Hello,

We retrofit energy metering in factory switchboards. The busbars and cables are already in place and can be switched off but not disconnected. We need a split-core current transformer, a loop that opens to go round the conductors, about 2,000 a year.

It must take a set of 100 mm wide busbars, up to 60 mm deep, with the 100 mm standing across the opening. It must also take cables laid in rows of 200 x 80 mm in all. The ratio is 2500:5 A at 50 Hz, within 1% at rated current into 20 VA at a power factor of 0.8.

One fitter opens and closes it without tools. Fitted, it has a space of 400 x 200 mm across the conductors and 55 mm along them, not counting the free lead. Keep it under 3.5 kg, as it is held at arm's length.

The meter is up to 3 m away and has M4 screw terminals. Somebody will pull on the lead, so allow for 100 N. Boards are damp, dusty and sometimes oily, at -25 to +50 C. Insulation is for 0.72 kV to IEC 61869-2, with the 3 kV test. The rating and serial number must be readable on the fitted unit.

We aim to pay 120 euros each. You are a small transformer maker, so we assume that tooling has to stay below 15,000 euros and that there will be no set of press dies for this one size.

Regards,
Metering Projects

---

**1. What the loop has to do**

The conductor is a primary of one turn, so 2500:5 A needs about 500 secondary turns. At 5 A, 20 VA is 0.8 ohm. An iron core is needed: an air-cored flexible coil would open easily, but gives millivolts and cannot drive this burden.

The hard case for opening is the 100 mm bar set. The hard case for accuracy is the joint, because any air in the core costs magnetising current.

**2. Twist the loop open**

A hinged rigid core needs a second joint, with more air in it, or a flexible hinge in the steel. I use one split and let the core itself twist, so the ends part out of the loop's plane. The open loop is turned on its long axis, so that the conductors pass between the ends.

- The core is 24 nested leaves of 0.35 mm electrical steel, bonded only at their ends.
- At 20 degrees the rear end lifts 111 mm, which is 71 mm clear of the front end. The 100 mm bar set needs about 28 degrees.
- If the straight 101 mm of the closed end takes all the twist, shear is 0.35 x 0.489 / 101 = 0.17%, or about 135 MPa. Strip of 0.5 mm would raise that to about 193 MPa.
- There is no stop. Near 45 degrees the stress is about 217 MPa and I expect a permanent set, so the instructions limit the opening to 30 degrees.

**3. Window and outline**

The window is 279.4 x 101.6 mm. The bars get 0.8 mm a side. The 25 mm corners leave 229 mm of straight side, enough for the 200 mm cable rows. The body is 339.7 x 165.1 x 40 mm.

**4. A stepped lap, clamped by one screw**

A plain butt joint with 0.2 mm of air at 0.43 T would need 0.43 / (4π x 10⁻⁷) x 0.0002 = 68 ampere-turns at the peak, or 48 rms, 1.9% of 2500. At a power factor of 0.8 about 40% of that counts as ratio error, which already uses up most of the 1%.

So the leaves form four packs whose ends are staggered at y = -3, 0, 8 and 12 mm. The packs overlap on about 210 mm², against a core section of 24 x 0.35 x 16 (mean width) = 134 mm². An M4 thumb screw presses the steps together and also fixes the closed position. Its 4.5 mm hole leaves 97 mm² of steel there.

- A brass cap on the rear tongue has a flared cheek that leads the front tongue in, and a roof that stops it with the holes in line.
- A brass ferrule keeps the front leaves from fanning out.
- Both are 1 mm brass with a 2 mm seam filled with resin. A closed band round the core would be a shorted turn.
- The nut sits on the window side of the cheek, so the screw draws it onto the brass. It stays 8.5 mm from the window.

**5. Four coils in parallel**

Two coils in series must carry the same current, so they cannot oppose flux that differs from leg to leg when the bar is off centre or another phase is near. Four parallel coils, two on each long leg, can share the 5 A unevenly and hold that flux down.

- Each has 3 x 165 turns plus two half turns between layers: 496. The four missing turns raise the output 0.8%, to offset the magnetising current.
- Wire of 0.7 mm carries 5 / (4 x 0.385) = 3.2 A/mm². One coil is 33 m long and 1.48 ohm; four make 0.37 ohm.
- With 0.10 ohm of lead, the voltage is about 5 x (0.8 + 0.37 + 0.10) = 6.4 V. Flux density is 6.4 / (4.44 x 50 x 496 x 134 x 10⁻⁶) = 0.43 T. At 35 VA it would be about 0.63 T.

The two middle packs are 17 mm wide and the outer ones 15 mm, which fills a round coil better than a rectangle would. Rigid half-round formers cover the steel's edges.

**6. Rubber, lead and strain relief**

Silicone seals the coils and still twists. Spacers hold 4.03 mm of it at the coils' sides. The lead's sheath is cast into the one square corner, where a nylon tie binds it to the core, so a pull goes into the steel and not the splices. Two more ties hold the lead to the body. Ink does not hold well on silicone, so the rating goes on a hanging tag.

**7. Making 2,000 a year**

- **Leaves:** M270-35A strip, laser-cut and bent. Every leaf has its own length, so dies would break the tooling limit. This grade should serve 20 VA; grain-oriented strip would be better magnetically but dearer. The nested stack is sent out for stress relief after bending.
- **Cap and ferrule:** C260 brass, laser-cut and folded, with 0.8 mm inner radii.
- **Formers:** sawn from a PBT-GF30 channel profile.
- **Coils:** shuttle-wound in place, since a finished coil, 129 mm long, cannot pass the core's bends. The count must be the same in all four.
- **Links:** 1 mm enamelled copper, straightened and cut.
- **Spacers:** die-cut from silicone sheet.
- **Body:** two-part silicone in one aluminium mould, about eight fillings a working day. The core restrains shrinkage. The mould shuts on the resin-filled brass.
- **Tag and ring:** tag cut from sheet and printed; ring bent from stainless wire.
- **Bought:** thumb screw, wave washer, clinch nut, resin, grease, tapes, splices, lead, heat-shrink, forks and ties.

**8. Assembly**

1. Nest the leaves, line up their holes on a pin and have the stack stress-relieved.
2. Press the nut into the cap. Slide cap and ferrule on and fill them with resin, with a film in the lap.
3. Tape the core, close the formers round the legs and wind the coils. Check ratio and polarity.
4. Crimp the links, the two bridges round the closed end and the lead. Tape the splices, then bind them down with the outer wraps.
5. Fit spacers, lead sleeve and anchor tie. Cast and cure the body.
6. Grease the lap. Fit washer and screw, then end sleeve, forks, ties and rating tag.
7. Test, open, close and test again. Coil the lead, tie it for shipping and put the test card and the instructions in the box.

**9. Check against the brief**

- **Conductors:** met. Near the closed end the end tie bows about 11 mm into the window, and the leg tie's 1.3 mm strap is thicker than the bars' 0.8 mm of play. Both are clear of centred conductors, but the bars cannot be pushed to that end.
- **Opening:** to be tested, with hand force and permanent set. On geometry, 28 degrees passes the bar set if the loop is turned as it goes on. Meanwhile it needs about 260 mm across the conductors, more than the 200 mm given for the fitted unit. Whether the boards have that room stays open and must be asked of the buyer.
- **One fitter, no tools:** not met yet, and to be tested. The screw turns by hand, but it comes right out and can be dropped, where it could short the bars. A nylon cord must tie it to the loop, and its washer must stay on the shank. How the cord follows the turning screw without winding up, and what holds the washer, have to be worked out. Its head turns 4 mm from the rubber, so gloves are to be tried.
- **Ratio and 1%:** not met yet, and to be tested. I estimate that it holds to about 25 VA with the conductor centred. Hard against the joint end I expect it to miss 1%, so the fitter must centre the bars. Silicone packers, sized to the conductors and pushed in once the loop is closed, must hold them there; their sizes and their grip have to be worked out. Error also grows at low current.
- **Space:** met as drawn, about 358 x 175 x 46 mm over screw head, ties and rating tag, against 400 x 200 x 55 mm. Cover and protector must be drawn to fit within that too.
- **Mass:** met, 2.8 kg as held. Cover and protector have 0.7 kg left and are still to be weighed. Packers that fill the window beside 60 mm of bars, 219 x 100 x 40 mm in all, would add about 1 kg, so they must not be in the loop while it is held.
- **Lead and terminals:** met, about 3.7 m, of which 3.5 m is free beyond the leg tie for the 3 m to the meter, with 4.3 mm fork slots for M4.
- **100 N pull:** to be tested.
- **Environment:** not met yet, and to be tested. The coils are sealed, but the lap is bare steel and must be kept clean and dry. The gap needs a silicone cover, sealed against water, dust and oil and opened by hand. Silicone lets vapour through, so the steel there also has a thin film of PFPE grease with a rust inhibitor, which does not swell the rubber. A coil beside an off-centre bar could pass 110 C; the formers bear 130 C.
- **0.72 kV and 3 kV test:** to be tested. Enamel build takes the 4.03 mm cover to about 3.8 mm. The bare tongues make the former and tape, 0.76 mm at the thinnest, part of the barrier.
- **Readable rating:** not shown yet: the rating tag, 64 x 20 mm, hangs alone at the closed end, but its print, with the serial number, isn't in the model yet. A test tag in front of it would have to be swung aside, in a live board, so the test record is a card in the box.
- **2,000 a year, 120 euros and 15,000 euros of tooling:** not costed. Laser-cut leaves, the plain steel grade, sawn formers and a single mould serve them.

An open secondary gives a dangerous voltage and nothing in the unit prevents it. The forks must be shorted before a meter is removed. A protector that shorts the secondary by itself when the voltage rises must be built in; its heat at 5 A has to be worked out.

The model that follows has no protector, screw cord, washer holder, cover, packers or tag print yet. Next:

1. Choose the protector and secure the screw; both hold up release.
2. Draw cover, packers and the tag's print, then do every test named above; release waits for these too.
3. Cost it all against the 120 euros and the 15,000 euros of tooling.

design.py (build123d, millimetres) builds the pieces and their assembly, and ends with product, the parts list, where each made piece names the folder of its shop programs. Its other words: bodies: what moves as one, the first standing still; joins: how the copies of a body hold; joints: a tree, each at 0 in the pose drawn; after: joints that move first; flexible: thin and springy; springs: their two ends; cables: drawn only; order: each copy with the way it comes from, and how far; show: about six seconds of the product at work; comes_out: pulls right out; in_place: wound, tied or threaded where it sits; limbs: a latch, tab or flap that bends as part of its piece; yearly: how many are made in a year; spec: the ratings, loads, sizes and flows of such a product.

FILE: design.py
"""Flexible split-core current transformer, 2500:5 A, lying closed with its lead coiled round it."""
import math
from functools import cache

from build123d import *


# Body. Its origin, and that of all that is cast into it, is the middle of the window.
INCH = 25.4
LENGTH, WIDTH, HEIGHT = 13.375 * INCH, 6.5 * INCH, 40
WINDOW_L, WINDOW_W = 11 * INCH, 4 * INCH  # takes 100 mm busbars
CORNER_R, SQUARE_R, EDGE_R = 25, 2, 2
GAP = 30
MID = HEIGHT / 2

# Core: nested leaves, 134 mm2 of steel, which twist like a torsion spring; the two middle packs are wider, to fill the round coils
CORE_X, CORE_Y, CORE_R = WINDOW_L / 2 + 16, (WIDTH + WINDOW_W) / 4, 16
LEAVES, LEAF_T, LEAF_PITCH, TIP_R = 24, 0.35, 0.37, 1.5  # the pitch leaves room for coat and resin
PACK_W = (15, 17, 17, 15)  # the four packs, from the window outward
STACK = (LEAVES - 1) * LEAF_PITCH + LEAF_T
STEPS, END_PLAY = (-3, 0, 8, 12), 0.2  # y of the packs' rear tips: they lap in steps, which the screw presses together
SCREW_Y, SCREW_HOLE = (STEPS[1] + STEPS[2] - END_PLAY) / 2, 4.5

# Cap on the rear tongue and ferrule on the front one. Resin fills their seams: a band of closed brass would be a shorted turn.
BRASS_T, BRASS_R, SEAM = 1, 0.8, 2
BRASS_ROOT, SHUT = 25, 13  # from the middle of the gap: cast in as far as the first, closed all round and sealed from the second
CAP_END, FERRULE_END = -6, -8
BAND_PLAY, ROOF_PLAY = 0.4, 0.1  # the first, all on the outer side, takes strip 0.03 over size; the roof seats the front tongue with its hole in line
BAND_X = CORE_X + BAND_PLAY / 2
BRASS_W, BRASS_H = STACK + BAND_PLAY + 2 * BRASS_T, max(PACK_W) + 2 * (ROOF_PLAY + BRASS_T)
ROOF_X, RELIEF_Z, RELIEF_W = 3.3, -7.5, 1.5  # over the lap the cap is only a roof and an inner cheek
CHEEK_Z, FLARE, FLARE_L = -10, 30, 3  # the flared cheek lines the front tongue up before the steps meet

# Winding: four coils in parallel, each of 496 turns, four short of 500 to make up for the magnetising current
# They share the 5 A so as to cancel the stray flux of a bar off centre or of the next phase, which would saturate the core.
TAPE, WIRE, PITCH, LAYERS, LAYER_TURNS = 0.2, 0.7, 0.78, 3, 165  # half a turn more leads up to each next layer
COIL_R, FORMER_L, COIL_X = 9.55, 278, 72  # wound round, over rigid formers that shut the steel's edges in
COIL_L, COIL_OUT = LAYER_TURNS * PITCH + WIRE, COIL_R + LAYERS * WIRE
TAIL, TAIL_R, FOLD_R, TAIL_Z = 10, 2, 1, 13.4  # the tails are crimped and taped standing up, and then folded down onto the coil
TURN_X = LAYER_TURNS * PITCH / 2
SPLICE_D, SPLICE_L, SPLICE_X = 2.8, 12, TAIL - TURN_X  # the tail runs right through; each half is crimped on it and on a link or bridge
SPLICE_TAPE, SPLICE_TAPE_W = 0.5, 19  # parts start from finish, which have the whole secondary voltage between them
LINK_D, LINK_L, LINK_OFF = 1, 2 * COIL_X + SPLICE_L / 2, 1.4  # enamelled wires that link the coils, beside the tails; they leave room in a splice for the lead's core
SPACER_X, SPACER_T, SPACER_FOOT, SPACER_TIP, SPACER_TOP = 85, 4, 14, 2, 6

# Thumb screw M4 with a spade head; its tip stays inside the nut, 8.5 clear of the window
SCREW_D, SCREW_PITCH, SCREW_L, SCREW_TURNS = 4, 0.7, 12, 18
SHOULDER_D, SHOULDER_H, SPADE_W, SPADE_H, SPADE_T = 8, 3, 14, 11, 2.5
WASHER_D, WASHER_HOLE, WASHER_T = 9, 4.3, 0.5  # wave washer, pressed flat; it keeps the screw tight while the core hums
NUT_D, NUT_H, NUT_SHANK_D, NUT_SHANK_L = 7.9, 2, 5.4, 0.9  # self-clinching nut M4 for 1 mm sheet; the screw draws it onto the cheek

# Lead, sleeves and forks
LEAD_D, CORE_WIRE_D, CORE_APART = 7.6, 2.6, 1.4  # 2 x 16 AWG
SLEEVE_WALL, SLEEVE_END = 0.5, -52
SLEEVE_D = LEAD_D + 2 * SLEEVE_WALL
SLEEVE_X = -(LENGTH + SLEEVE_D) / 2
# Sheath and sleeve are cast into the square corner and tied to the core there; they leave at a slant, in a wide bend
LEAD_Z, LEAD_SLANT, LEAD_R, LEAD_TAIL = 9, 45, 30, 8
CORNER = Pos(CORE_R - CORE_X, CORE_Y - CORE_R) * Rot(0, 0, 180 - LEAD_SLANT) * Pos(CORE_R, 0)  # on the core's centre line, x outward
LEAD_OFF = STACK / 2 + TAPE + SLEEVE_D / 2
LEAD_START = (CORNER * Pos(LEAD_OFF, -LEAD_TAIL, LEAD_Z)).position
END_SLEEVE_L, END_SLEEVE_NECK, END_SLEEVE_BORE = 50, 18, 6.5
FORK_W, FORK_L, FORK_T, FORK_SLOT = 7.5, 11, 0.8, 4.3  # slot for an M4 or No. 8 terminal screw
BARREL_D, BARREL_BORE, BARREL_L = 4.2, 2.6, 7
INSULATOR_D, INSULATOR_L, SHRINK_D, SHRINK_L, LINING = 7.5, 22, 5.5, 18, 0.05

# Ties and tags
TIE_W, TIE_T, HEAD_L, HEAD_W, HEAD_H = 4.8, 1.3, 8, 7.9, 5.6
END_TIE_Y, LEG_TIE_X, COIL_TIE_Y = 24, -119, -12
RATING_TAG = (64, 20, 0.8)
TAG_R, TAG_HOLE, TAG_EDGE, TAG_LEAN = 3, 3, 5, 29
RING_R, RING_WIRE, RING_OFF = 6, 0.7, 1.4  # the last, from the rating tag's back, takes its ring round the end tie


def leaf_size(n):
    """Leaf n, counted from the window: its inner face off the core's centre line, its width, and the y of its rear and front tips."""
    pack = (n - 1) * len(STEPS) // LEAVES
    return (n - 1) * LEAF_PITCH - STACK / 2, PACK_W[pack], STEPS[pack], STEPS[pack] - END_PLAY


def ring(inner, outer):
    """The band between two offsets of the core's centre line."""
    with BuildSketch() as plan:
        RectangleRounded(2 * (CORE_X + outer), 2 * (CORE_Y + outer), CORE_R + outer)
        RectangleRounded(2 * (CORE_X + inner), 2 * (CORE_Y + inner), CORE_R + inner, mode=Mode.SUBTRACT)
    return plan.sketch


def make_leaf(n):
    inner, width, rear, front = leaf_size(n)
    with BuildPart() as leaf:
        with BuildSketch():
            add(ring(inner, inner + LEAF_T))
            with Locations((CORE_X, (rear + front) / 2)):
                Rectangle(2 * STACK, END_PLAY, mode=Mode.SUBTRACT)
        extrude(amount=width / 2, both=True)
        fillet([e for e in leaf.edges().filter_by(Axis.X) if e.length < 2 * LEAF_T], TIP_R)  # lead-in
        with Locations(Plane.YZ.offset(CORE_X) * Pos(SCREW_Y, 0)):
            Cylinder(SCREW_HOLE / 2, 2 * STACK, mode=Mode.SUBTRACT)
    return leaf.part


def band(y0, y1):
    """Brass folded round the stack from y0 to y1, with its seam underneath."""
    with BuildPart() as brass:
        with BuildSketch(Plane.XZ.offset(-y0)):
            RectangleRounded(BRASS_W, BRASS_H, BRASS_R + BRASS_T)
            RectangleRounded(STACK + BAND_PLAY, BRASS_H - 2 * BRASS_T, BRASS_R, mode=Mode.SUBTRACT)
            Rectangle(SEAM, BRASS_H, align=(Align.CENTER, Align.MAX), mode=Mode.SUBTRACT)
        extrude(amount=y0 - y1)
    return brass.part


def make_ferrule():
    return band(-BRASS_ROOT, FERRULE_END)


def make_cap():
    lap, cheek = SHUT - RELIEF_W - CAP_END, -BRASS_W / 2
    with BuildPart() as cap:
        add(band(CAP_END, BRASS_ROOT))
        with BuildSketch(Plane.XZ.offset(-SHUT)):  # open outside and below, where the front tongue leaves
            Rectangle(BRASS_W, BRASS_H)
            with Locations((ROOF_X, RELIEF_Z)):
                Rectangle(BRASS_W, BRASS_H, align=(Align.MAX, Align.MIN), mode=Mode.SUBTRACT)
        extrude(amount=GAP, mode=Mode.SUBTRACT)
        with BuildSketch(Plane.XY.offset(CHEEK_Z)) as foot, Locations((cheek, CAP_END)):
            Rectangle(BRASS_T, lap, align=Align.MIN)
        extrude(amount=RELIEF_Z - CHEEK_Z)
        bend = Axis((cheek - BRASS_R, 0, CHEEK_Z), (0, 1, 0))
        revolve(foot.sketch, bend, FLARE)
        extrude(foot.sketch.rotate(bend, FLARE), -FLARE_L)
        with BuildSketch(Plane.YZ), Locations((SCREW_Y, 0)):
            Circle(NUT_SHANK_D / 2)
        extrude(amount=-BRASS_W, mode=Mode.SUBTRACT)
    return cap.part


PACKS = [(STACK, PACK_W[0]), (STACK - LEAVES * LEAF_PITCH / 2, PACK_W[1])]  # the section over all four packs, and over the middle two


def make_tongue_resin():
    """Fills band and seam round the leaves, so that no liquid rubber runs along them into the lap."""
    with BuildPart() as resin:
        with BuildSketch(Plane.XZ):
            RectangleRounded(STACK + BAND_PLAY, BRASS_H - 2 * BRASS_T, BRASS_R)
            Rectangle(SEAM, BRASS_H / 2, align=(Align.CENTER, Align.MAX))
            with Locations((-BAND_PLAY / 2, 0)):
                for size in PACKS:
                    Rectangle(*size, mode=Mode.SUBTRACT)
        extrude(amount=(BRASS_ROOT - SHUT) / 2, both=True)
    return resin.part


def core_section(grow):
    """The outline that tape takes round the packs, larger all round by grow."""
    upper = [(side * t / 2, w / 2) for side in (1, -1) for t, w in PACKS[::side]]
    with BuildSketch() as section:
        Polygon(*upper, *[(-x, -y) for x, y in upper], align=None)
        if grow:
            offset(amount=grow, kind=Kind.INTERSECTION)
    return section.sketch


@cache
def half_core(grow):
    """The rear half of the stack as far as the cap."""
    with BuildPart() as half:
        with BuildLine():
            FilletPolyline((CORE_X, BRASS_ROOT), (CORE_X, CORE_Y), (-CORE_X, CORE_Y), (-CORE_X, 0), radius=CORE_R)
        with BuildSketch(Plane.XZ.offset(-BRASS_ROOT)), Locations((CORE_X, 0)):
            add(core_section(grow))
        sweep()
    return half.part


def make_core_wrap():
    with BuildPart() as wrap:
        add(half_core(TAPE))
        add(half_core(0), mode=Mode.SUBTRACT)
    return wrap.part


def make_former():
    """Two of them close round a leg."""
    with BuildPart() as former:
        with BuildSketch(Plane.YZ):
            Circle(COIL_R)
            add(core_section(TAPE), mode=Mode.SUBTRACT)
            split(bisect_by=Plane.YZ)
        extrude(amount=FORMER_L / 2, both=True)
    return former.part


def wire(corners, d, radius):
    with BuildPart() as part:
        with BuildLine() as path:
            FilletPolyline(*corners, radius=radius)
        with BuildSketch(Plane(corners[0], z_dir=path.wire() % 0)):
            Circle(d / 2)
        sweep(path=path.wire())
    return part.part


@cache
def tails():
    """A coil's start, and its finish, which is led back to the same end."""
    fold = TURN_X + TAIL_R + FOLD_R
    return [wire([(x, side * TAIL_R, z) for x, z in ((side * TURN_X, layer), (side * fold, layer), (side * fold, TAIL_Z), (SPLICE_X - side * SPLICE_L / 2, TAIL_Z))], WIRE, FOLD_R)
            for side, layer in ((-1, COIL_R + WIRE / 2), (1, COIL_OUT - WIRE / 2))]


def make_winding():
    with BuildPart() as winding:  # its turns are drawn as a plain ring
        add(tube(2 * COIL_OUT, 2 * COIL_R, COIL_L))
        add(tails())
    return winding.part


def tube(outer, bore, length):
    with BuildPart() as part:
        with BuildSketch(Plane.YZ):
            Circle(outer / 2)
            if bore:
                Circle(bore / 2, mode=Mode.SUBTRACT)
        extrude(amount=length / 2, both=True)
    return part.part


@cache
def taped_coil(grow):
    """The shape that tape takes round a coil and, at one end, over its two splices, larger all round by grow."""
    r, top = SPLICE_D / 2 + SPLICE_TAPE, Vector(TAIL_R + LINK_OFF, TAIL_Z)
    side = top.normalized().rotate(Axis.Z, -math.degrees(math.acos((COIL_OUT - r) / top.length))) * (COIL_OUT - r)
    with BuildPart() as coil:
        add(tube(2 * (COIL_OUT + grow), 0, COIL_L))
        with BuildSketch(Plane.YZ.offset(-COIL_L / 2)):
            with BuildLine():
                span = Polyline(side, top, (-top.X, top.Y), (-side.X, side.Y))
                ThreePointArc(span @ 1, (0, r - COIL_OUT), span @ 0)
            make_face()
            offset(amount=r + grow)
        extrude(amount=COIL_L + 2 * SPLICE_X)
    return coil.part


def make_outer_wrap():
    """Its last turns bind the splices down, so that the liquid rubber can't sweep the wires aside"""
    with BuildPart() as wrap:
        add(taped_coil(TAPE))
        add(taped_coil(0), mode=Mode.SUBTRACT)
    return wrap.part


def splice_shell(grow=0, length=SPLICE_L):
    with BuildPart() as shell:
        with BuildSketch(Plane.YZ), Locations((LINK_OFF / 2, 0)):
            SlotCenterToCenter(LINK_OFF, SPLICE_D + 2 * grow)
        extrude(amount=length / 2, both=True)
    return shell.part


def make_splice():
    """Crimped on a tail and on the link beside it."""
    with BuildPart() as splice:
        add(splice_shell())
        add([tube(WIRE, 0, SPLICE_L), Pos(0, LINK_OFF) * tube(LINK_D, 0, SPLICE_L)], mode=Mode.SUBTRACT)
    return splice.part


def make_splice_wrap():
    with BuildPart() as wrap:  # its ends close on the wires, but are drawn straight
        add(splice_shell(SPLICE_TAPE, SPLICE_TAPE_W))
        add(splice_shell(0, SPLICE_TAPE_W), mode=Mode.SUBTRACT)
    return wrap.part


def make_link():
    return tube(LINK_D, 0, LINK_L)


def make_spacer():
    """A saddle that stands on the mould's floor and spans its walls, so that 4 mm of rubber cover the coil; it stays in the body."""
    wall = (WIDTH - WINDOW_W) / 4
    right = [(SPACER_FOOT / 2, -MID), (wall - 1, -SPACER_TOP), (wall, -SPACER_TIP / 2), (wall, SPACER_TIP / 2), (wall - 1, SPACER_TOP)]
    with BuildPart() as spacer:
        with BuildSketch(Plane.YZ):
            Polygon(*right, *[(-y, z) for y, z in right[::-1]], align=None)
            Circle(COIL_OUT + TAPE, mode=Mode.SUBTRACT)
        extrude(amount=SPACER_T / 2, both=True)
    return spacer.part


LEGS = [Pos(0, y) for y in (CORE_Y, -CORE_Y)]
COILS = [leg * Pos(x, 0) for leg in LEGS for x in (-COIL_X, COIL_X)]
SPACERS = [leg * Pos(x, 0) for leg in LEGS for x in (-SPACER_X, SPACER_X)]
ON_TAILS = [Pos(SPLICE_X, 0, TAIL_Z) * Rot(0, 0, turn) * Pos(0, TAIL_R) for turn in (180, 0)]  # start, finish
SPLICES = [coil * tail for coil in COILS for tail in ON_TAILS]
LINKS = [leg * Pos(LINK_L / 2 - COIL_X, 0) * tail * Pos(0, LINK_OFF) for leg in LEGS for tail in ON_TAILS]  # on each leg, start to start and finish to finish

# Buried wires, as corners. The flux runs back along the front leg, so two bridges join each leg's starts to the other's finishes.
# While the bar's current enters the top face (H1), the secondary current leaves by the rear coils' finishes: black (X1) ends there, white (X2) at their starts.
# The lead's cores end in the first coil's splices, the white one passing under the outer bridge
WIRE_R = 3
BRIDGES = [([(x, side * (CORE_Y + off), TAIL_Z) for side in (1, -1) for x in (SPLICE_X - COIL_X, -CORE_X - off)[::side]], CORE_R + off)
           for off in (-TAIL_R - LINK_OFF, TAIL_R + LINK_OFF)]
START, FINISH = ((place * Pos(0, LINK_OFF / 2)).position for place in SPLICES[:2])
STRIPPED = [(CORNER * Pos(LEAD_OFF, -LEAD_TAIL - ahead, LEAD_Z)).position for ahead in (0, 6)]
BLACK = [*(p - (0, 0, CORE_APART) for p in STRIPPED), FINISH + (-16, 7, -4), FINISH - (13, 0, 0), FINISH]
WHITE = [*(p + (0, 0, CORE_APART) for p in STRIPPED), START + (-17, 1, -2.5), START - (11, 0, 0), START]


def lead_path(turn=LEAD_SLANT):
    """From the sheath's end, out of the rubber and along the closed end; in the mould it has turned less far."""
    slant = math.radians(LEAD_SLANT)
    run = (LEAD_START.X - SLEEVE_X - LEAD_R * (1 - math.cos(slant))) / math.sin(slant)
    with BuildLine() as path:
        inside = PolarLine((LEAD_START.X, LEAD_START.Y), run, 270 - LEAD_SLANT)
        bend = JernArc(inside @ 1, inside % 1, LEAD_R, turn)
        PolarLine(bend @ 1, (bend @ 1).Y - SLEEVE_END, 270 - LEAD_SLANT + turn)
    return Pos(0, 0, LEAD_Z) * path.wire()


def sleeve(path, bore):
    with BuildPart() as part:
        with BuildSketch(Plane(path @ 0, z_dir=path % 0)):
            Circle(SLEEVE_D / 2)
            if bore:
                Circle(bore / 2, mode=Mode.SUBTRACT)
        sweep(path=path)
    return part.part


@cache
def wound_core():
    """All that the rubber is cast round, as one solid."""
    with BuildPart() as core:
        add([half_core(TAPE), Rot(180, 0, 0) * half_core(TAPE)])
        with BuildSketch(Plane.XZ), Locations((BAND_X, 0)):
            RectangleRounded(BRASS_W, BRASS_H, BRASS_R + BRASS_T)
        extrude(amount=BRASS_ROOT, both=True)
        add([place * tube(2 * COIL_R, 0, FORMER_L) for place in LEGS])
        add([place * taped_coil(TAPE) for place in COILS])
        add([place * make_spacer() for place in SPACERS])
        add([place * make_link() for place in LINKS])
        add([wire(corners, LINK_D, radius) for corners, radius in BRIDGES])
        add([place * tail for place in COILS for tail in tails()])
        add([wire(corners, CORE_WIRE_D, WIRE_R) for corners in (BLACK, WHITE)])
        add([sleeve(lead_path(LEAD_SLANT / 3), 0), ANCHOR_AT * make_anchor_tie()])
    return core.part


def jacket():
    """The outside of the rubber."""
    with BuildPart() as rubber:
        with BuildSketch() as plan:
            Rectangle(LENGTH, WIDTH)
            square = plan.vertices().group_by(Axis.X)[0].sort_by(Axis.Y)[-1]
            fillet(plan.vertices() - [square], CORNER_R)
            fillet(plan.vertices().sort_by_distance(square)[0], SQUARE_R)
            RectangleRounded(WINDOW_L, WINDOW_W, CORNER_R, mode=Mode.SUBTRACT)
        extrude(amount=MID, both=True)
        fillet(rubber.edges().group_by(Axis.Z)[-1], EDGE_R)
        with Locations((CORE_X, 0)):
            Box(2 * GAP, GAP, HEIGHT, mode=Mode.SUBTRACT)
    return rubber.part


def make_body():
    with BuildPart() as body:
        add(jacket())
        add(wound_core(), mode=Mode.SUBTRACT)
    return body.part


def make_thumb_screw():
    with BuildPart() as screw:
        Cylinder(SCREW_D / 2, SCREW_L, align=(Align.CENTER, Align.CENTER, Align.MAX))
        chamfer(screw.edges().sort_by(Axis.Z)[0], SCREW_PITCH / 2)
        Cylinder(SHOULDER_D / 2, SHOULDER_H, align=(Align.CENTER, Align.CENTER, Align.MIN))
        with BuildSketch(Plane.XZ), Locations((0, (SPADE_H + SHOULDER_H / 2) / 2)):
            RectangleRounded(SPADE_W, SPADE_H - SHOULDER_H / 2, SPADE_H / 3)
        extrude(amount=SPADE_T / 2, both=True)
    return screw.part


def make_washer():
    with BuildPart() as washer:
        Cylinder(WASHER_D / 2, WASHER_T, align=(Align.CENTER, Align.CENTER, Align.MIN))
        Hole(WASHER_HOLE / 2)
    return washer.part


NUT_AT = Pos(CORE_X - STACK / 2 - BRASS_T, SCREW_Y) * Rot(0, -90, 0)


def make_clinch_nut():
    with BuildPart() as nut:
        Cylinder(NUT_D / 2, NUT_H, align=(Align.CENTER, Align.CENTER, Align.MIN))
        Cylinder(NUT_SHANK_D / 2, NUT_SHANK_L, align=(Align.CENTER, Align.CENTER, Align.MAX))
        Hole(SCREW_D / 2)
    return nut.part


def make_lead_sleeve():
    return sleeve(lead_path(), LEAD_D)


def make_end_sleeve():
    neck = END_SLEEVE_BORE / 2
    bore = [(LEAD_D / 2, 0), (LEAD_D / 2, END_SLEEVE_L), (neck, END_SLEEVE_L + 2), (neck, END_SLEEVE_L + END_SLEEVE_NECK)]
    with BuildPart() as part:
        with BuildSketch(Plane.XZ):
            Polygon(*[(r + SLEEVE_WALL, z) for r, z in bore], *bore[::-1], align=None)
        revolve(axis=Axis.Z)
    return part.part


def make_fork():
    """The barrel lies behind z = 0, the fork ahead of it."""
    with BuildPart() as fork:
        with BuildSketch(Plane.XZ):
            with Locations((0, FORK_L / 2)):
                RectangleRounded(FORK_W, FORK_L, FORK_T)
            with Locations((0, FORK_L)):
                SlotOverall(1.5 * FORK_L, FORK_SLOT, rotation=90, mode=Mode.SUBTRACT)
        extrude(amount=FORK_T / 2, both=True)
        Cylinder(BARREL_D / 2, BARREL_L, align=(Align.CENTER, Align.CENTER, Align.MAX))
        with Locations((0, 0, -FORK_T)):
            Cylinder(BARREL_BORE / 2, BARREL_L, align=(Align.CENTER, Align.CENTER, Align.MAX), mode=Mode.SUBTRACT)
    return fork.part


def make_fork_insulator():
    bore, end = BARREL_D / 2 + LINING, -INSULATOR_L - SHRINK_L
    with BuildPart() as insulator:
        with BuildSketch(Plane.XZ):
            Polygon((bore, 0), (bore, -BARREL_L), (CORE_WIRE_D / 2, -INSULATOR_L), (CORE_WIRE_D / 2, end), (SHRINK_D / 2, end),
                    (SHRINK_D / 2, -INSULATOR_L - 2), (INSULATOR_D / 2, -INSULATOR_L), (INSULATOR_D / 2, 0), align=None)
        revolve(axis=Axis.Z)
    return insulator.part

def tie(corners, head_x, head_z):
    """A closed tie in the XZ plane, through the (x, z, radius) corners of its inner face; its tail is cut flush with the head."""
    with BuildPart() as strap:
        with BuildSketch(Plane.XZ):
            with BuildLine():
                FilletPolyline(*[c[:2] for c in corners], radius=[c[2] for c in corners], close=True)
            inside = make_face()
            offset(amount=TIE_T)
            add(inside, mode=Mode.SUBTRACT)
        extrude(amount=TIE_W / 2, both=True)
        with BuildSketch(Plane((head_x, 0, head_z))):
            RectangleRounded(HEAD_L, HEAD_W, HEAD_L / 5)
        extrude(amount=HEAD_H)
        fillet(strap.edges().group_by(Axis.Z)[-1], TIE_T / 2)
        with BuildSketch(Plane((head_x, 0, head_z + HEAD_H))):
            Rectangle(3 * TIE_T, TIE_W + TIE_T / 2)
            Rectangle(TIE_T, TIE_W, mode=Mode.SUBTRACT)
        extrude(amount=-HEAD_H / 2, mode=Mode.SUBTRACT)
    return strap.part


ANCHOR_AT = CORNER * Rot(180, 0, 0)  # head down

def make_anchor_tie():
    """Round the core's corner and the lead, biting into the sheath: a pull on the lead ends in the steel and spares the splices"""
    x, z = STACK / 2 + 2 * TAPE, max(PACK_W) / 2 + TAPE
    return tie([(-x, z, 1), (x, z, 1), (LEAD_OFF + 7.5, -LEAD_Z - 7, LEAD_D / 2), (-x, 0.6 - z, 1)], 0, z)


def make_end_tie():
    """Round the closed end and the lead's sleeve; the rubber settles over the strap underneath."""
    outer, inner = -LENGTH / 2, -WINDOW_L / 2
    return tie([(outer, TIE_T, EDGE_R), (inner + 3, TIE_T, 8), (inner + 12, MID, 22), (inner + 2, HEIGHT, 10), (outer, HEIGHT, EDGE_R),
                (outer - SLEEVE_D - 0.5, MID + LEAD_Z + 1, SLEEVE_D / 2)], outer + HEAD_L * 0.75, HEIGHT)


def make_leg_tie():
    """Round the front leg and the lead's first turn."""
    outer, inner = -WIDTH / 2, -WINDOW_W / 2
    return tie([(outer, TIE_T, EDGE_R), (inner, TIE_T, EDGE_R), (inner, HEIGHT, EDGE_R), (outer, HEIGHT, EDGE_R),
                (outer - LEAD_D - 0.6, FIRST_TURN_Z, LEAD_D / 2)], outer + EDGE_R, HEIGHT)


def make_coil_tie():
    """Through the gap, round the core and all turns of the lead; it is cut off before use."""
    left, right, top = 133, 195, END_SLEEVE_AT.Z + LEAD_D / 2 + SLEEVE_WALL
    return tie([(left, TIE_T, 14), (right, TIE_T, 20), (right, top, 16), (left, top, 28)], END_SLEEVE_AT.X - HEAD_L / 2, top)


def tag(length, width, thickness):
    """The hole is at the origin."""
    with BuildPart() as plate:
        with BuildSketch():
            with Locations((length / 2 - TAG_EDGE, TAG_EDGE - width / 2)):
                RectangleRounded(length, width, TAG_R)
            Circle(TAG_HOLE / 2, mode=Mode.SUBTRACT)
        extrude(amount=thickness)
    return plate.part


def make_rating_tag():
    return tag(*RATING_TAG)


def make_tag_ring():
    """A jump ring, closed with its ends butted."""
    with BuildPart() as wire:
        Torus(RING_R, RING_WIRE / 2)
    return wire.part


# The lead as it is coiled, 12 ft long
FIRST_TURN_Z = 24
END_SLEEVE_AT, END_SLEEVE_WAY = Vector(179, -13, 43), Vector(0.17, 1, 0).normalized()
COIL = [
    (-171, -71, 28), (-156, -84.5, 25), (LEG_TIE_X, -86.5, FIRST_TURN_Z), (-45, -87, 20), (40, -87, 19), (112, -87, 22),
    (149, -87, 24), (170, -75, 25), (183, -53, 25), (189, -30, 25), (191, -8, 25), (189, 28, 22), (177, 62, 17),
    (152, 87, 13), (80, 88, 8), (-40, 89, 4), (-145, 90, 4),
    (-174, 86, 4), (-180, 55, 4), (-179, -10, 4), (-174.5, -66, 4),

    (-153, -87.5, 4), (-118, -92, 4), (-80, -93, 5), (-42, -95, 10), (0, -95, 19), (40, -95, 26), (80, -94, 30), (115, -90, 32),
    (148, -87, 32), (168, -77, 33), (179, -54, 33), (183.5, -29, 33), (184, -8, 33), (182, 20, 35), (179, 48, 38), (171, 73, 40),
    (152, 86.5, 40), (120, 87, 39), (75, 88, 37), (5, 93, 29), (-70, 97, 17), (-145, 95, 12),
    (-175, 86, 12), (-180, 55, 12), (-180, -10, 12), (-173.5, -66, 12),

    (-156, -88, 12), (-132, -98.5, 9), (-100, -101, 7), (-62, -102.5, 12), (-22, -103, 21), (18, -102, 30), (56, -99, 37), (88, -94, 40), (116, -89.5, 40.5),
    (145, -86.5, 40.5), (165, -78.5, 41), (174.5, -56, 40), (175.5, -30, 36.5), (175.5, -8, 35), (174.5, 20, 33), (174.5, 50, 31), (167, 77.5, 30),
    (145, 87, 29), (80, 87, 26), (5, 87, 20), (-70, 87.5, 22), (-145, 90, 21),
    (-176, 86, 21), (-186, 57, 23), (-188.5, 22, 26), (-188, -14, 29), (-184.5, -48, 33), (-176, -73, 36),

    (-159, -88, 36), (-133, -94.5, 34), (-85, -95.5, 32), (-43, -94.5, 32.5), (-3, -91, 35), (37, -88, 39), (76, -86, 43.5), (110, -83, 46),
    (140, -77, 46.5), (160, -66, 46.5), (172, -46, 46.5), (177, -26, 44), END_SLEEVE_AT, END_SLEEVE_AT + END_SLEEVE_WAY * END_SLEEVE_L]
END_SLEEVE_TIP = END_SLEEVE_AT + END_SLEEVE_WAY * (END_SLEEVE_L + END_SLEEVE_NECK)
FORKS = [Plane((204, 113, 44), x_dir=(1, -0.3, 0), z_dir=(0.3, 1, 0)), Plane((211, 107, 17), x_dir=(1, -0.65, 0), z_dir=(0.65, 1, -0.65))]
RATING_AT = Pos(SLEEVE_X, END_TIE_Y - 9, 37.5) * Rot(0, 0, -93) * Rot(90 - TAG_LEAN, 0, 0)  # leans on the lead's sleeve
RING_AT = RATING_AT * Pos(-RING_R - RING_WIRE, 0, RING_OFF) * Rot(90, 0, 0)

if __name__ == "__main__":
    up = Location((0, 0, MID))
    flip = Rot(180, 0, 0)
    screw_axis = up * Pos(CORE_X, SCREW_Y) * Rot(0, 90, 0)
    core_wrap, former, winding, outer_wrap = make_core_wrap(), make_former(), make_winding(), make_outer_wrap()
    resin, splice, spacer, fork, insulator = make_tongue_resin(), make_splice(), make_spacer(), make_fork(), make_fork_insulator()
    assembly = Compound(children=[
        up * make_body(),  # Body-1
        up * make_leaf(1),  # Leaf 1-1
        up * make_leaf(2),  # Leaf 2-1
        up * make_leaf(3),  # Leaf 3-1
        up * make_leaf(4),  # Leaf 4-1
        up * make_leaf(5),  # Leaf 5-1
        up * make_leaf(6),  # Leaf 6-1
        up * make_leaf(7),  # Leaf 7-1
        up * make_leaf(8),  # Leaf 8-1
        up * make_leaf(9),  # Leaf 9-1
        up * make_leaf(10),  # Leaf 10-1
        up * make_leaf(11),  # Leaf 11-1
        up * make_leaf(12),  # Leaf 12-1
        up * make_leaf(13),  # Leaf 13-1
        up * make_leaf(14),  # Leaf 14-1
        up * make_leaf(15),  # Leaf 15-1
        up * make_leaf(16),  # Leaf 16-1
        up * make_leaf(17),  # Leaf 17-1
        up * make_leaf(18),  # Leaf 18-1
        up * make_leaf(19),  # Leaf 19-1
        up * make_leaf(20),  # Leaf 20-1
        up * make_leaf(21),  # Leaf 21-1
        up * make_leaf(22),  # Leaf 22-1
        up * make_leaf(23),  # Leaf 23-1
        up * make_leaf(24),  # Leaf 24-1
        up * Pos(BAND_X, 0) * make_cap(),  # Cap-1
        up * Pos(BAND_X, 0) * make_ferrule(),  # Ferrule-1
        *[up * Pos(BAND_X, side * (BRASS_ROOT + SHUT) / 2) * resin for side in (1, -1)],  # Tongue resin
        up * NUT_AT * make_clinch_nut(),  # Clinch nut-1
        screw_axis * Pos(0, 0, STACK / 2) * make_washer(),  # Washer-1
        screw_axis * Pos(0, 0, STACK / 2 + WASHER_T) * make_thumb_screw(),  # Thumb screw-1
        *[up * side * core_wrap for side in (Rot(0, 0, 0), flip)],  # Core wrap
        *[up * leg * side * former for leg in LEGS for side in (Rot(0, 0, 0), flip)],  # Former
        *[up * coil * winding for coil in COILS],  # Winding
        *[up * coil * outer_wrap for coil in COILS],  # Outer wrap
        *[up * place * splice for place in SPLICES],  # Splice
        *[up * place * make_splice_wrap() for place in SPLICES],  # Splice wrap
        *[up * place * make_link() for place in LINKS],  # Link
        *[up * place * spacer for place in SPACERS],  # Spacer
        up * make_lead_sleeve(),  # Lead sleeve-1
        up * ANCHOR_AT * make_anchor_tie(),  # Anchor tie-1
        Plane(END_SLEEVE_AT, z_dir=END_SLEEVE_WAY).location * make_end_sleeve(),  # End sleeve-1
        *[place.location * fork for place in FORKS],  # Fork
        *[place.location * insulator for place in FORKS],  # Fork insulator
        Pos(0, END_TIE_Y) * make_end_tie(),  # End tie-1
        Pos(LEG_TIE_X, 0) * Rot(0, 0, 90) * make_leg_tie(),  # Leg tie-1
        Pos(0, COIL_TIE_Y) * make_coil_tie(),  # Coil tie-1
        RATING_AT * make_rating_tag(),  # Rating tag-1
        RING_AT * make_tag_ring(),  # Tag ring-1
    ])


def cable(d, finish, points):
    at = [Vector(p) for p in points]
    runs = [(b - a).normalized() for a, b in zip(at, at[1:])]
    ways = [(a + b).normalized() for a, b in zip(runs[:1] + runs, runs + runs[-1:])]
    return {"d": d, "finish": finish, "through": [["frame", list(p), list(way)] for p, way in zip(at, ways)]}


def along(path, step):
    steps = round(path.length / step)
    return [path @ (k / steps) + (0, 0, MID) for k in range(steps + 1)]


def cast_in(corners, radius):
    return along(FilletPolyline(*corners, radius=radius).wire(), WIRE_R)


def lead_core(corners, side, fork):
    """From its splice through the sheath to its fork."""
    ends = [fork.from_local_coords((0, 0, z)) for z in (-INSULATOR_L - SHRINK_L, -INSULATOR_L, -FORK_T)]
    return cast_in(corners, WIRE_R)[:0:-1] + [Vector(p) + (0, 0, side * CORE_APART) for p in (*sheath, END_SLEEVE_TIP)] + ends


OPEN = 20  # lifts the rear end 111 mm, 71 mm clear of the front one; there is no stop; the bar set needs about 28, and the instructions allow 30
sheath = along(lead_path(), LEAD_D) + COIL
leaves = [f"Leaf {n}-1" for n in range(1, LEAVES + 1)]
rear_half = ["Cap-1", "Tongue resin-1", "Clinch nut-1", "Core wrap-1", *(f"{name}-{k}" for name in ("Former", "Winding", "Outer wrap", "Link", "Spacer") for k in (1, 2)),
             *(f"{name}-{k}" for name in ("Splice", "Splice wrap") for k in range(1, 5)), "Lead sleeve-1", "Anchor tie-1", "End tie-1", "Tag ring-1", "Rating tag-1"]
nylon_tie = {"material": "PA6", "finish": "#e6e2d4 plastic", "grams": 1.4, "flexible": True}
heat_shrink = {"material": "rubber", "finish": "#eaa800 plastic"}

product = {
    "name": "Flexible split-core current transformer 2500:5 A",
    "yearly": 2000,
    "pieces": {
        "Body": {"folder": "body", "material": "silicone", "finish": "#7c2319 rubber"},
        **{f"Leaf {n}": {"folder": f"leaf_{n:02}", "material": "electrical steel M270-35A", "finish": "blackened steel", "flexible": True} for n in range(1, LEAVES + 1)},
        "Cap": {"folder": "cap", "material": "brass C260", "finish": "brass"},
        "Ferrule": {"folder": "ferrule", "material": "brass C260", "finish": "brass"},
        "Former": {"folder": "former", "material": "PBT-GF30", "finish": "grey plastic"},
        "Winding": {"folder": "winding", "material": "copper", "finish": "copper"},  # enamelled wire, bared at the splices
        "Link": {"folder": "link", "material": "copper", "finish": "copper"},  # enamelled, with bared ends
        "Spacer": {"folder": "spacer", "material": "silicone", "finish": "#7c2319 rubber"},
        "Rating tag": {"folder": "rating_tag", "material": "PC", "finish": "black plastic"},
        "Tag ring": {"folder": "tag_ring", "material": "stainless steel 304", "finish": "stainless steel"},
        "Clinch nut": {"bought": "CLINCH M4"},
        "Tongue resin": {"bought": "two-part epoxy potting resin, class F", "material": "resin", "finish": "black plastic"},
        "Washer": {"bought": "DIN137 M4"},
        "Thumb screw": {"bought": "spade-head thumb screw with shoulder M4 x 12, brass", "material": "brass", "finish": "brass",
                        "threads": [{"male": True, "d": SCREW_D, "pitch": SCREW_PITCH, "from": [0, 0, -SCREW_L], "to": [0, 0, 0]}]},
        "Core wrap": {"bought": "polyester film tape 19 x 0.05, 5 kV a layer, twice half-lapped", "material": "PET", "finish": "white plastic", "flexible": True},
        "Outer wrap": {"bought": "glass cloth tape 19 x 0.1, class H, half-lapped", "material": "fabric", "finish": "white fabric"},
        "Splice": {"bought": "crimp parallel splice 16-14 AWG, 1.04 to 2.62 mm2, bare", "material": "copper", "finish": "tin"},  # drawn as crimped
        "Splice wrap": {"bought": "self-fusing silicone tape 19 x 0.5, class H, 8 kV a layer", "material": "silicone", "finish": "#7c2319 rubber"},
        "Lead sleeve": {"bought": "adhesive-lined heat-shrink tube 12/4, yellow", **heat_shrink},
        "End sleeve": {"bought": "heat-shrink tube 12.7, yellow", **heat_shrink},
        "Fork": {"bought": "bare crimp fork terminal M4, 16-14 AWG", "material": "copper", "finish": "tin"},
        "Fork insulator": {"bought": "adhesive-lined heat-shrink tube 8/2, yellow", **heat_shrink},
        "Anchor tie": {"bought": "heat-stabilised nylon zip tie 4.8 x 200, tail cut off", **nylon_tie},
        "End tie": {"bought": "natural nylon zip tie 4.8 x 200, tail cut off", **nylon_tie},
        "Leg tie": {"bought": "natural nylon zip tie 4.8 x 200, tail cut off", **nylon_tie},
        "Coil tie": {"bought": "natural nylon zip tie 4.8 x 250, tail cut off", **nylon_tie}},
    "bodies": {"frame": ["Body-1"], "screw": ["Thumb screw-1", "Washer-1"]},  # the washer is loose on the screw
    "joins": [["Clinch nut-1", "Cap-1", "press"],
              # resin bonds the leaves at their tongues only, lined up on a pin and with a film in the lap; elsewhere they slide
              *([a, b, "glue"] for a, b in zip(["Ferrule-1", *leaves], leaves)),
              *([f"Tongue resin-{k}", other, "glue"] for k, other in ((1, "Cap-1"), (2, "Ferrule-1"), (2, leaves[-1]))),
              *([f"Fork insulator-{k}", f"Fork-{k}", "glue"] for k in (1, 2)),
              *([f"Splice-{k}", f"Winding-{(k + 1) // 2}", "crimp"] for k in range(1, 9)),
              *([f"Splice-{k}", f"Link-{link}", "crimp"] for k, link in enumerate((1, 2, 1, 2, 3, 4, 3, 4), 1)),
              *(["Body-1", f"{name}-{k}", "overmould"] for name, count in (("Cap", 1), ("Ferrule", 1), ("Core wrap", 2), ("Outer wrap", 4), ("Spacer", 4), ("Lead sleeve", 1)) for k in range(1, count + 1)),
              ["Anchor tie-1", "Core wrap-1", "tie"], ["Anchor tie-1", "Lead sleeve-1", "tie"],
              # each tie is locked by its own ratchet; the coil tie also holds the lead's turns to the ferrule
              ["End tie-1", "Body-1", "tie"], ["Leg tie-1", "Body-1", "tie"], ["Coil tie-1", "End sleeve-1", "tie"],
              *(["Tag ring-1", eye, "linked"] for eye in ("End tie-1", "Rating tag-1"))],
    # the screw is free after 4 turns, and is then pulled out and laid aside
    "joints": [{"name": "screw", "type": "screw", "on": "twist", "moves": "screw", "at": [CORE_X, SCREW_Y, MID], "axis": [1, 0, 0],
                "pitch": SCREW_PITCH, "range": [0, 360 * SCREW_TURNS], "comes_out": True}],
    # there is no hinge: the closed end twists along its length
    "limbs": [{"name": "twist", "of": "Body-1", "box": [[-LENGTH, 0, -HEIGHT], [LENGTH, WIDTH, HEIGHT]], "at": [-LENGTH / 2, 0, 0], "axis": [0, -1, 0],
               "range": [0, OPEN], "after": {"screw": 360 * SCREW_TURNS}, "with": rear_half}],
    # the leaves, seated in ferrule and cap, spring the loop shut; fully open they are twisted, by 0.1% of shear, not bent edgewise
    "springs": [{"copy": leaf, "from": ["frame", [CORE_X + inner, front, MID]], "to": ["twist", [CORE_X + inner, rear, MID]]}
                for leaf, (inner, _, rear, front) in zip(leaves, map(leaf_size, range(1, LEAVES + 1)))],
    "cables": [cable(LEAD_D, "#cfc23e rubber", sheath),
               *(cable(LINK_D, "copper", cast_in(*bridge)) for bridge in BRIDGES),
               cable(CORE_WIRE_D, "black plastic", lead_core(BLACK, -1, FORKS[1])),
               cable(CORE_WIRE_D, "white plastic", lead_core(WHITE, 1, FORKS[0]))],
    "order": [{"put": leaves[:1]},
              *({"put": [leaf], "from": [0, 0, 1], "travel": 20} for leaf in leaves[1:]),
              # each band slides on from the end of its tongue, which is twisted aside for it, and then springs back into the loop with it
              {"group": "cap", "steps": [{"put": ["Cap-1"]}, {"put": ["Clinch nut-1"], "from": [-1, 0, 0], "travel": 20}]},
              {"put": ["@cap"], "path": [[0, 0, GAP], [0, -GAP, 0]]},
              {"put": ["Ferrule-1"], "path": [[0, 0, -GAP], [0, 40, 0]]},
              {"put": ["Tongue resin-1", "Tongue resin-2"], "in_place": "poured"},
              *({"put": [f"Core wrap-{k}"], "in_place": "wound"} for k in (1, 2)),
              {"put": ["Former-1", "Former-3"], "from": [0, 1, 0], "travel": 20},
              {"put": ["Former-2", "Former-4"], "from": [0, -1, 0], "travel": 20},
              {"put": [f"Winding-{k}" for k in range(1, 5)], "in_place": "wound"},
              *({"put": [f"Splice-{k}" for k in range(first, 9, 2)], "from": [way, 0, 0], "travel": 15} for first, way in ((1, 1), (2, -1))),
              {"put": [f"Link-{k}" for k in range(1, 5)], "from": [-1, 0, 0], "travel": LINK_L + SPLICE_L},
              *({"put": [f"Splice wrap-{k}"], "in_place": "wound"} for k in range(1, 9)),
              {"put": [f"Outer wrap-{k}" for k in range(1, 5)], "in_place": "wound"},
              {"put": [f"Spacer-{k}" for k in range(1, 5)], "from": [0, 0, -1], "travel": 30},
              {"put": ["Lead sleeve-1"], "from": [-1, 0, 0], "travel": 30},
              {"put": ["Anchor tie-1"], "in_place": "tied"},
              {"put": ["Body-1"], "in_place": "poured"},
              {"put": ["Washer-1"], "from": [1, 0, 0], "travel": 15},
              {"put": ["Thumb screw-1"], "from": [1, 0, 0], "travel": 25},
              {"put": ["End sleeve-1"], "from": list(END_SLEEVE_WAY), "travel": 40},
              *({"put": [f"{name}-{k}"], "from": list(place.z_dir), "travel": 40} for k, place in enumerate(FORKS, 1) for name in ("Fork insulator", "Fork")),
              {"put": ["End tie-1", "Leg tie-1"], "in_place": "tied"},
              {"put": ["Rating tag-1"], "from": [-1, 0, 1], "travel": 30},
              {"put": ["Tag ring-1"], "in_place": "opened"},
              {"put": ["Coil tie-1"], "in_place": "tied"}],
    "show": [{"move": {"screw": 360 * SCREW_TURNS}, "seconds": 1.5},
             *({"move": {"twist": angle}, "seconds": 1.5} for angle in (OPEN, 0)),
             {"move": {"screw": 0}, "seconds": 1.5}],
    "spec": {"grams": 2800},
}
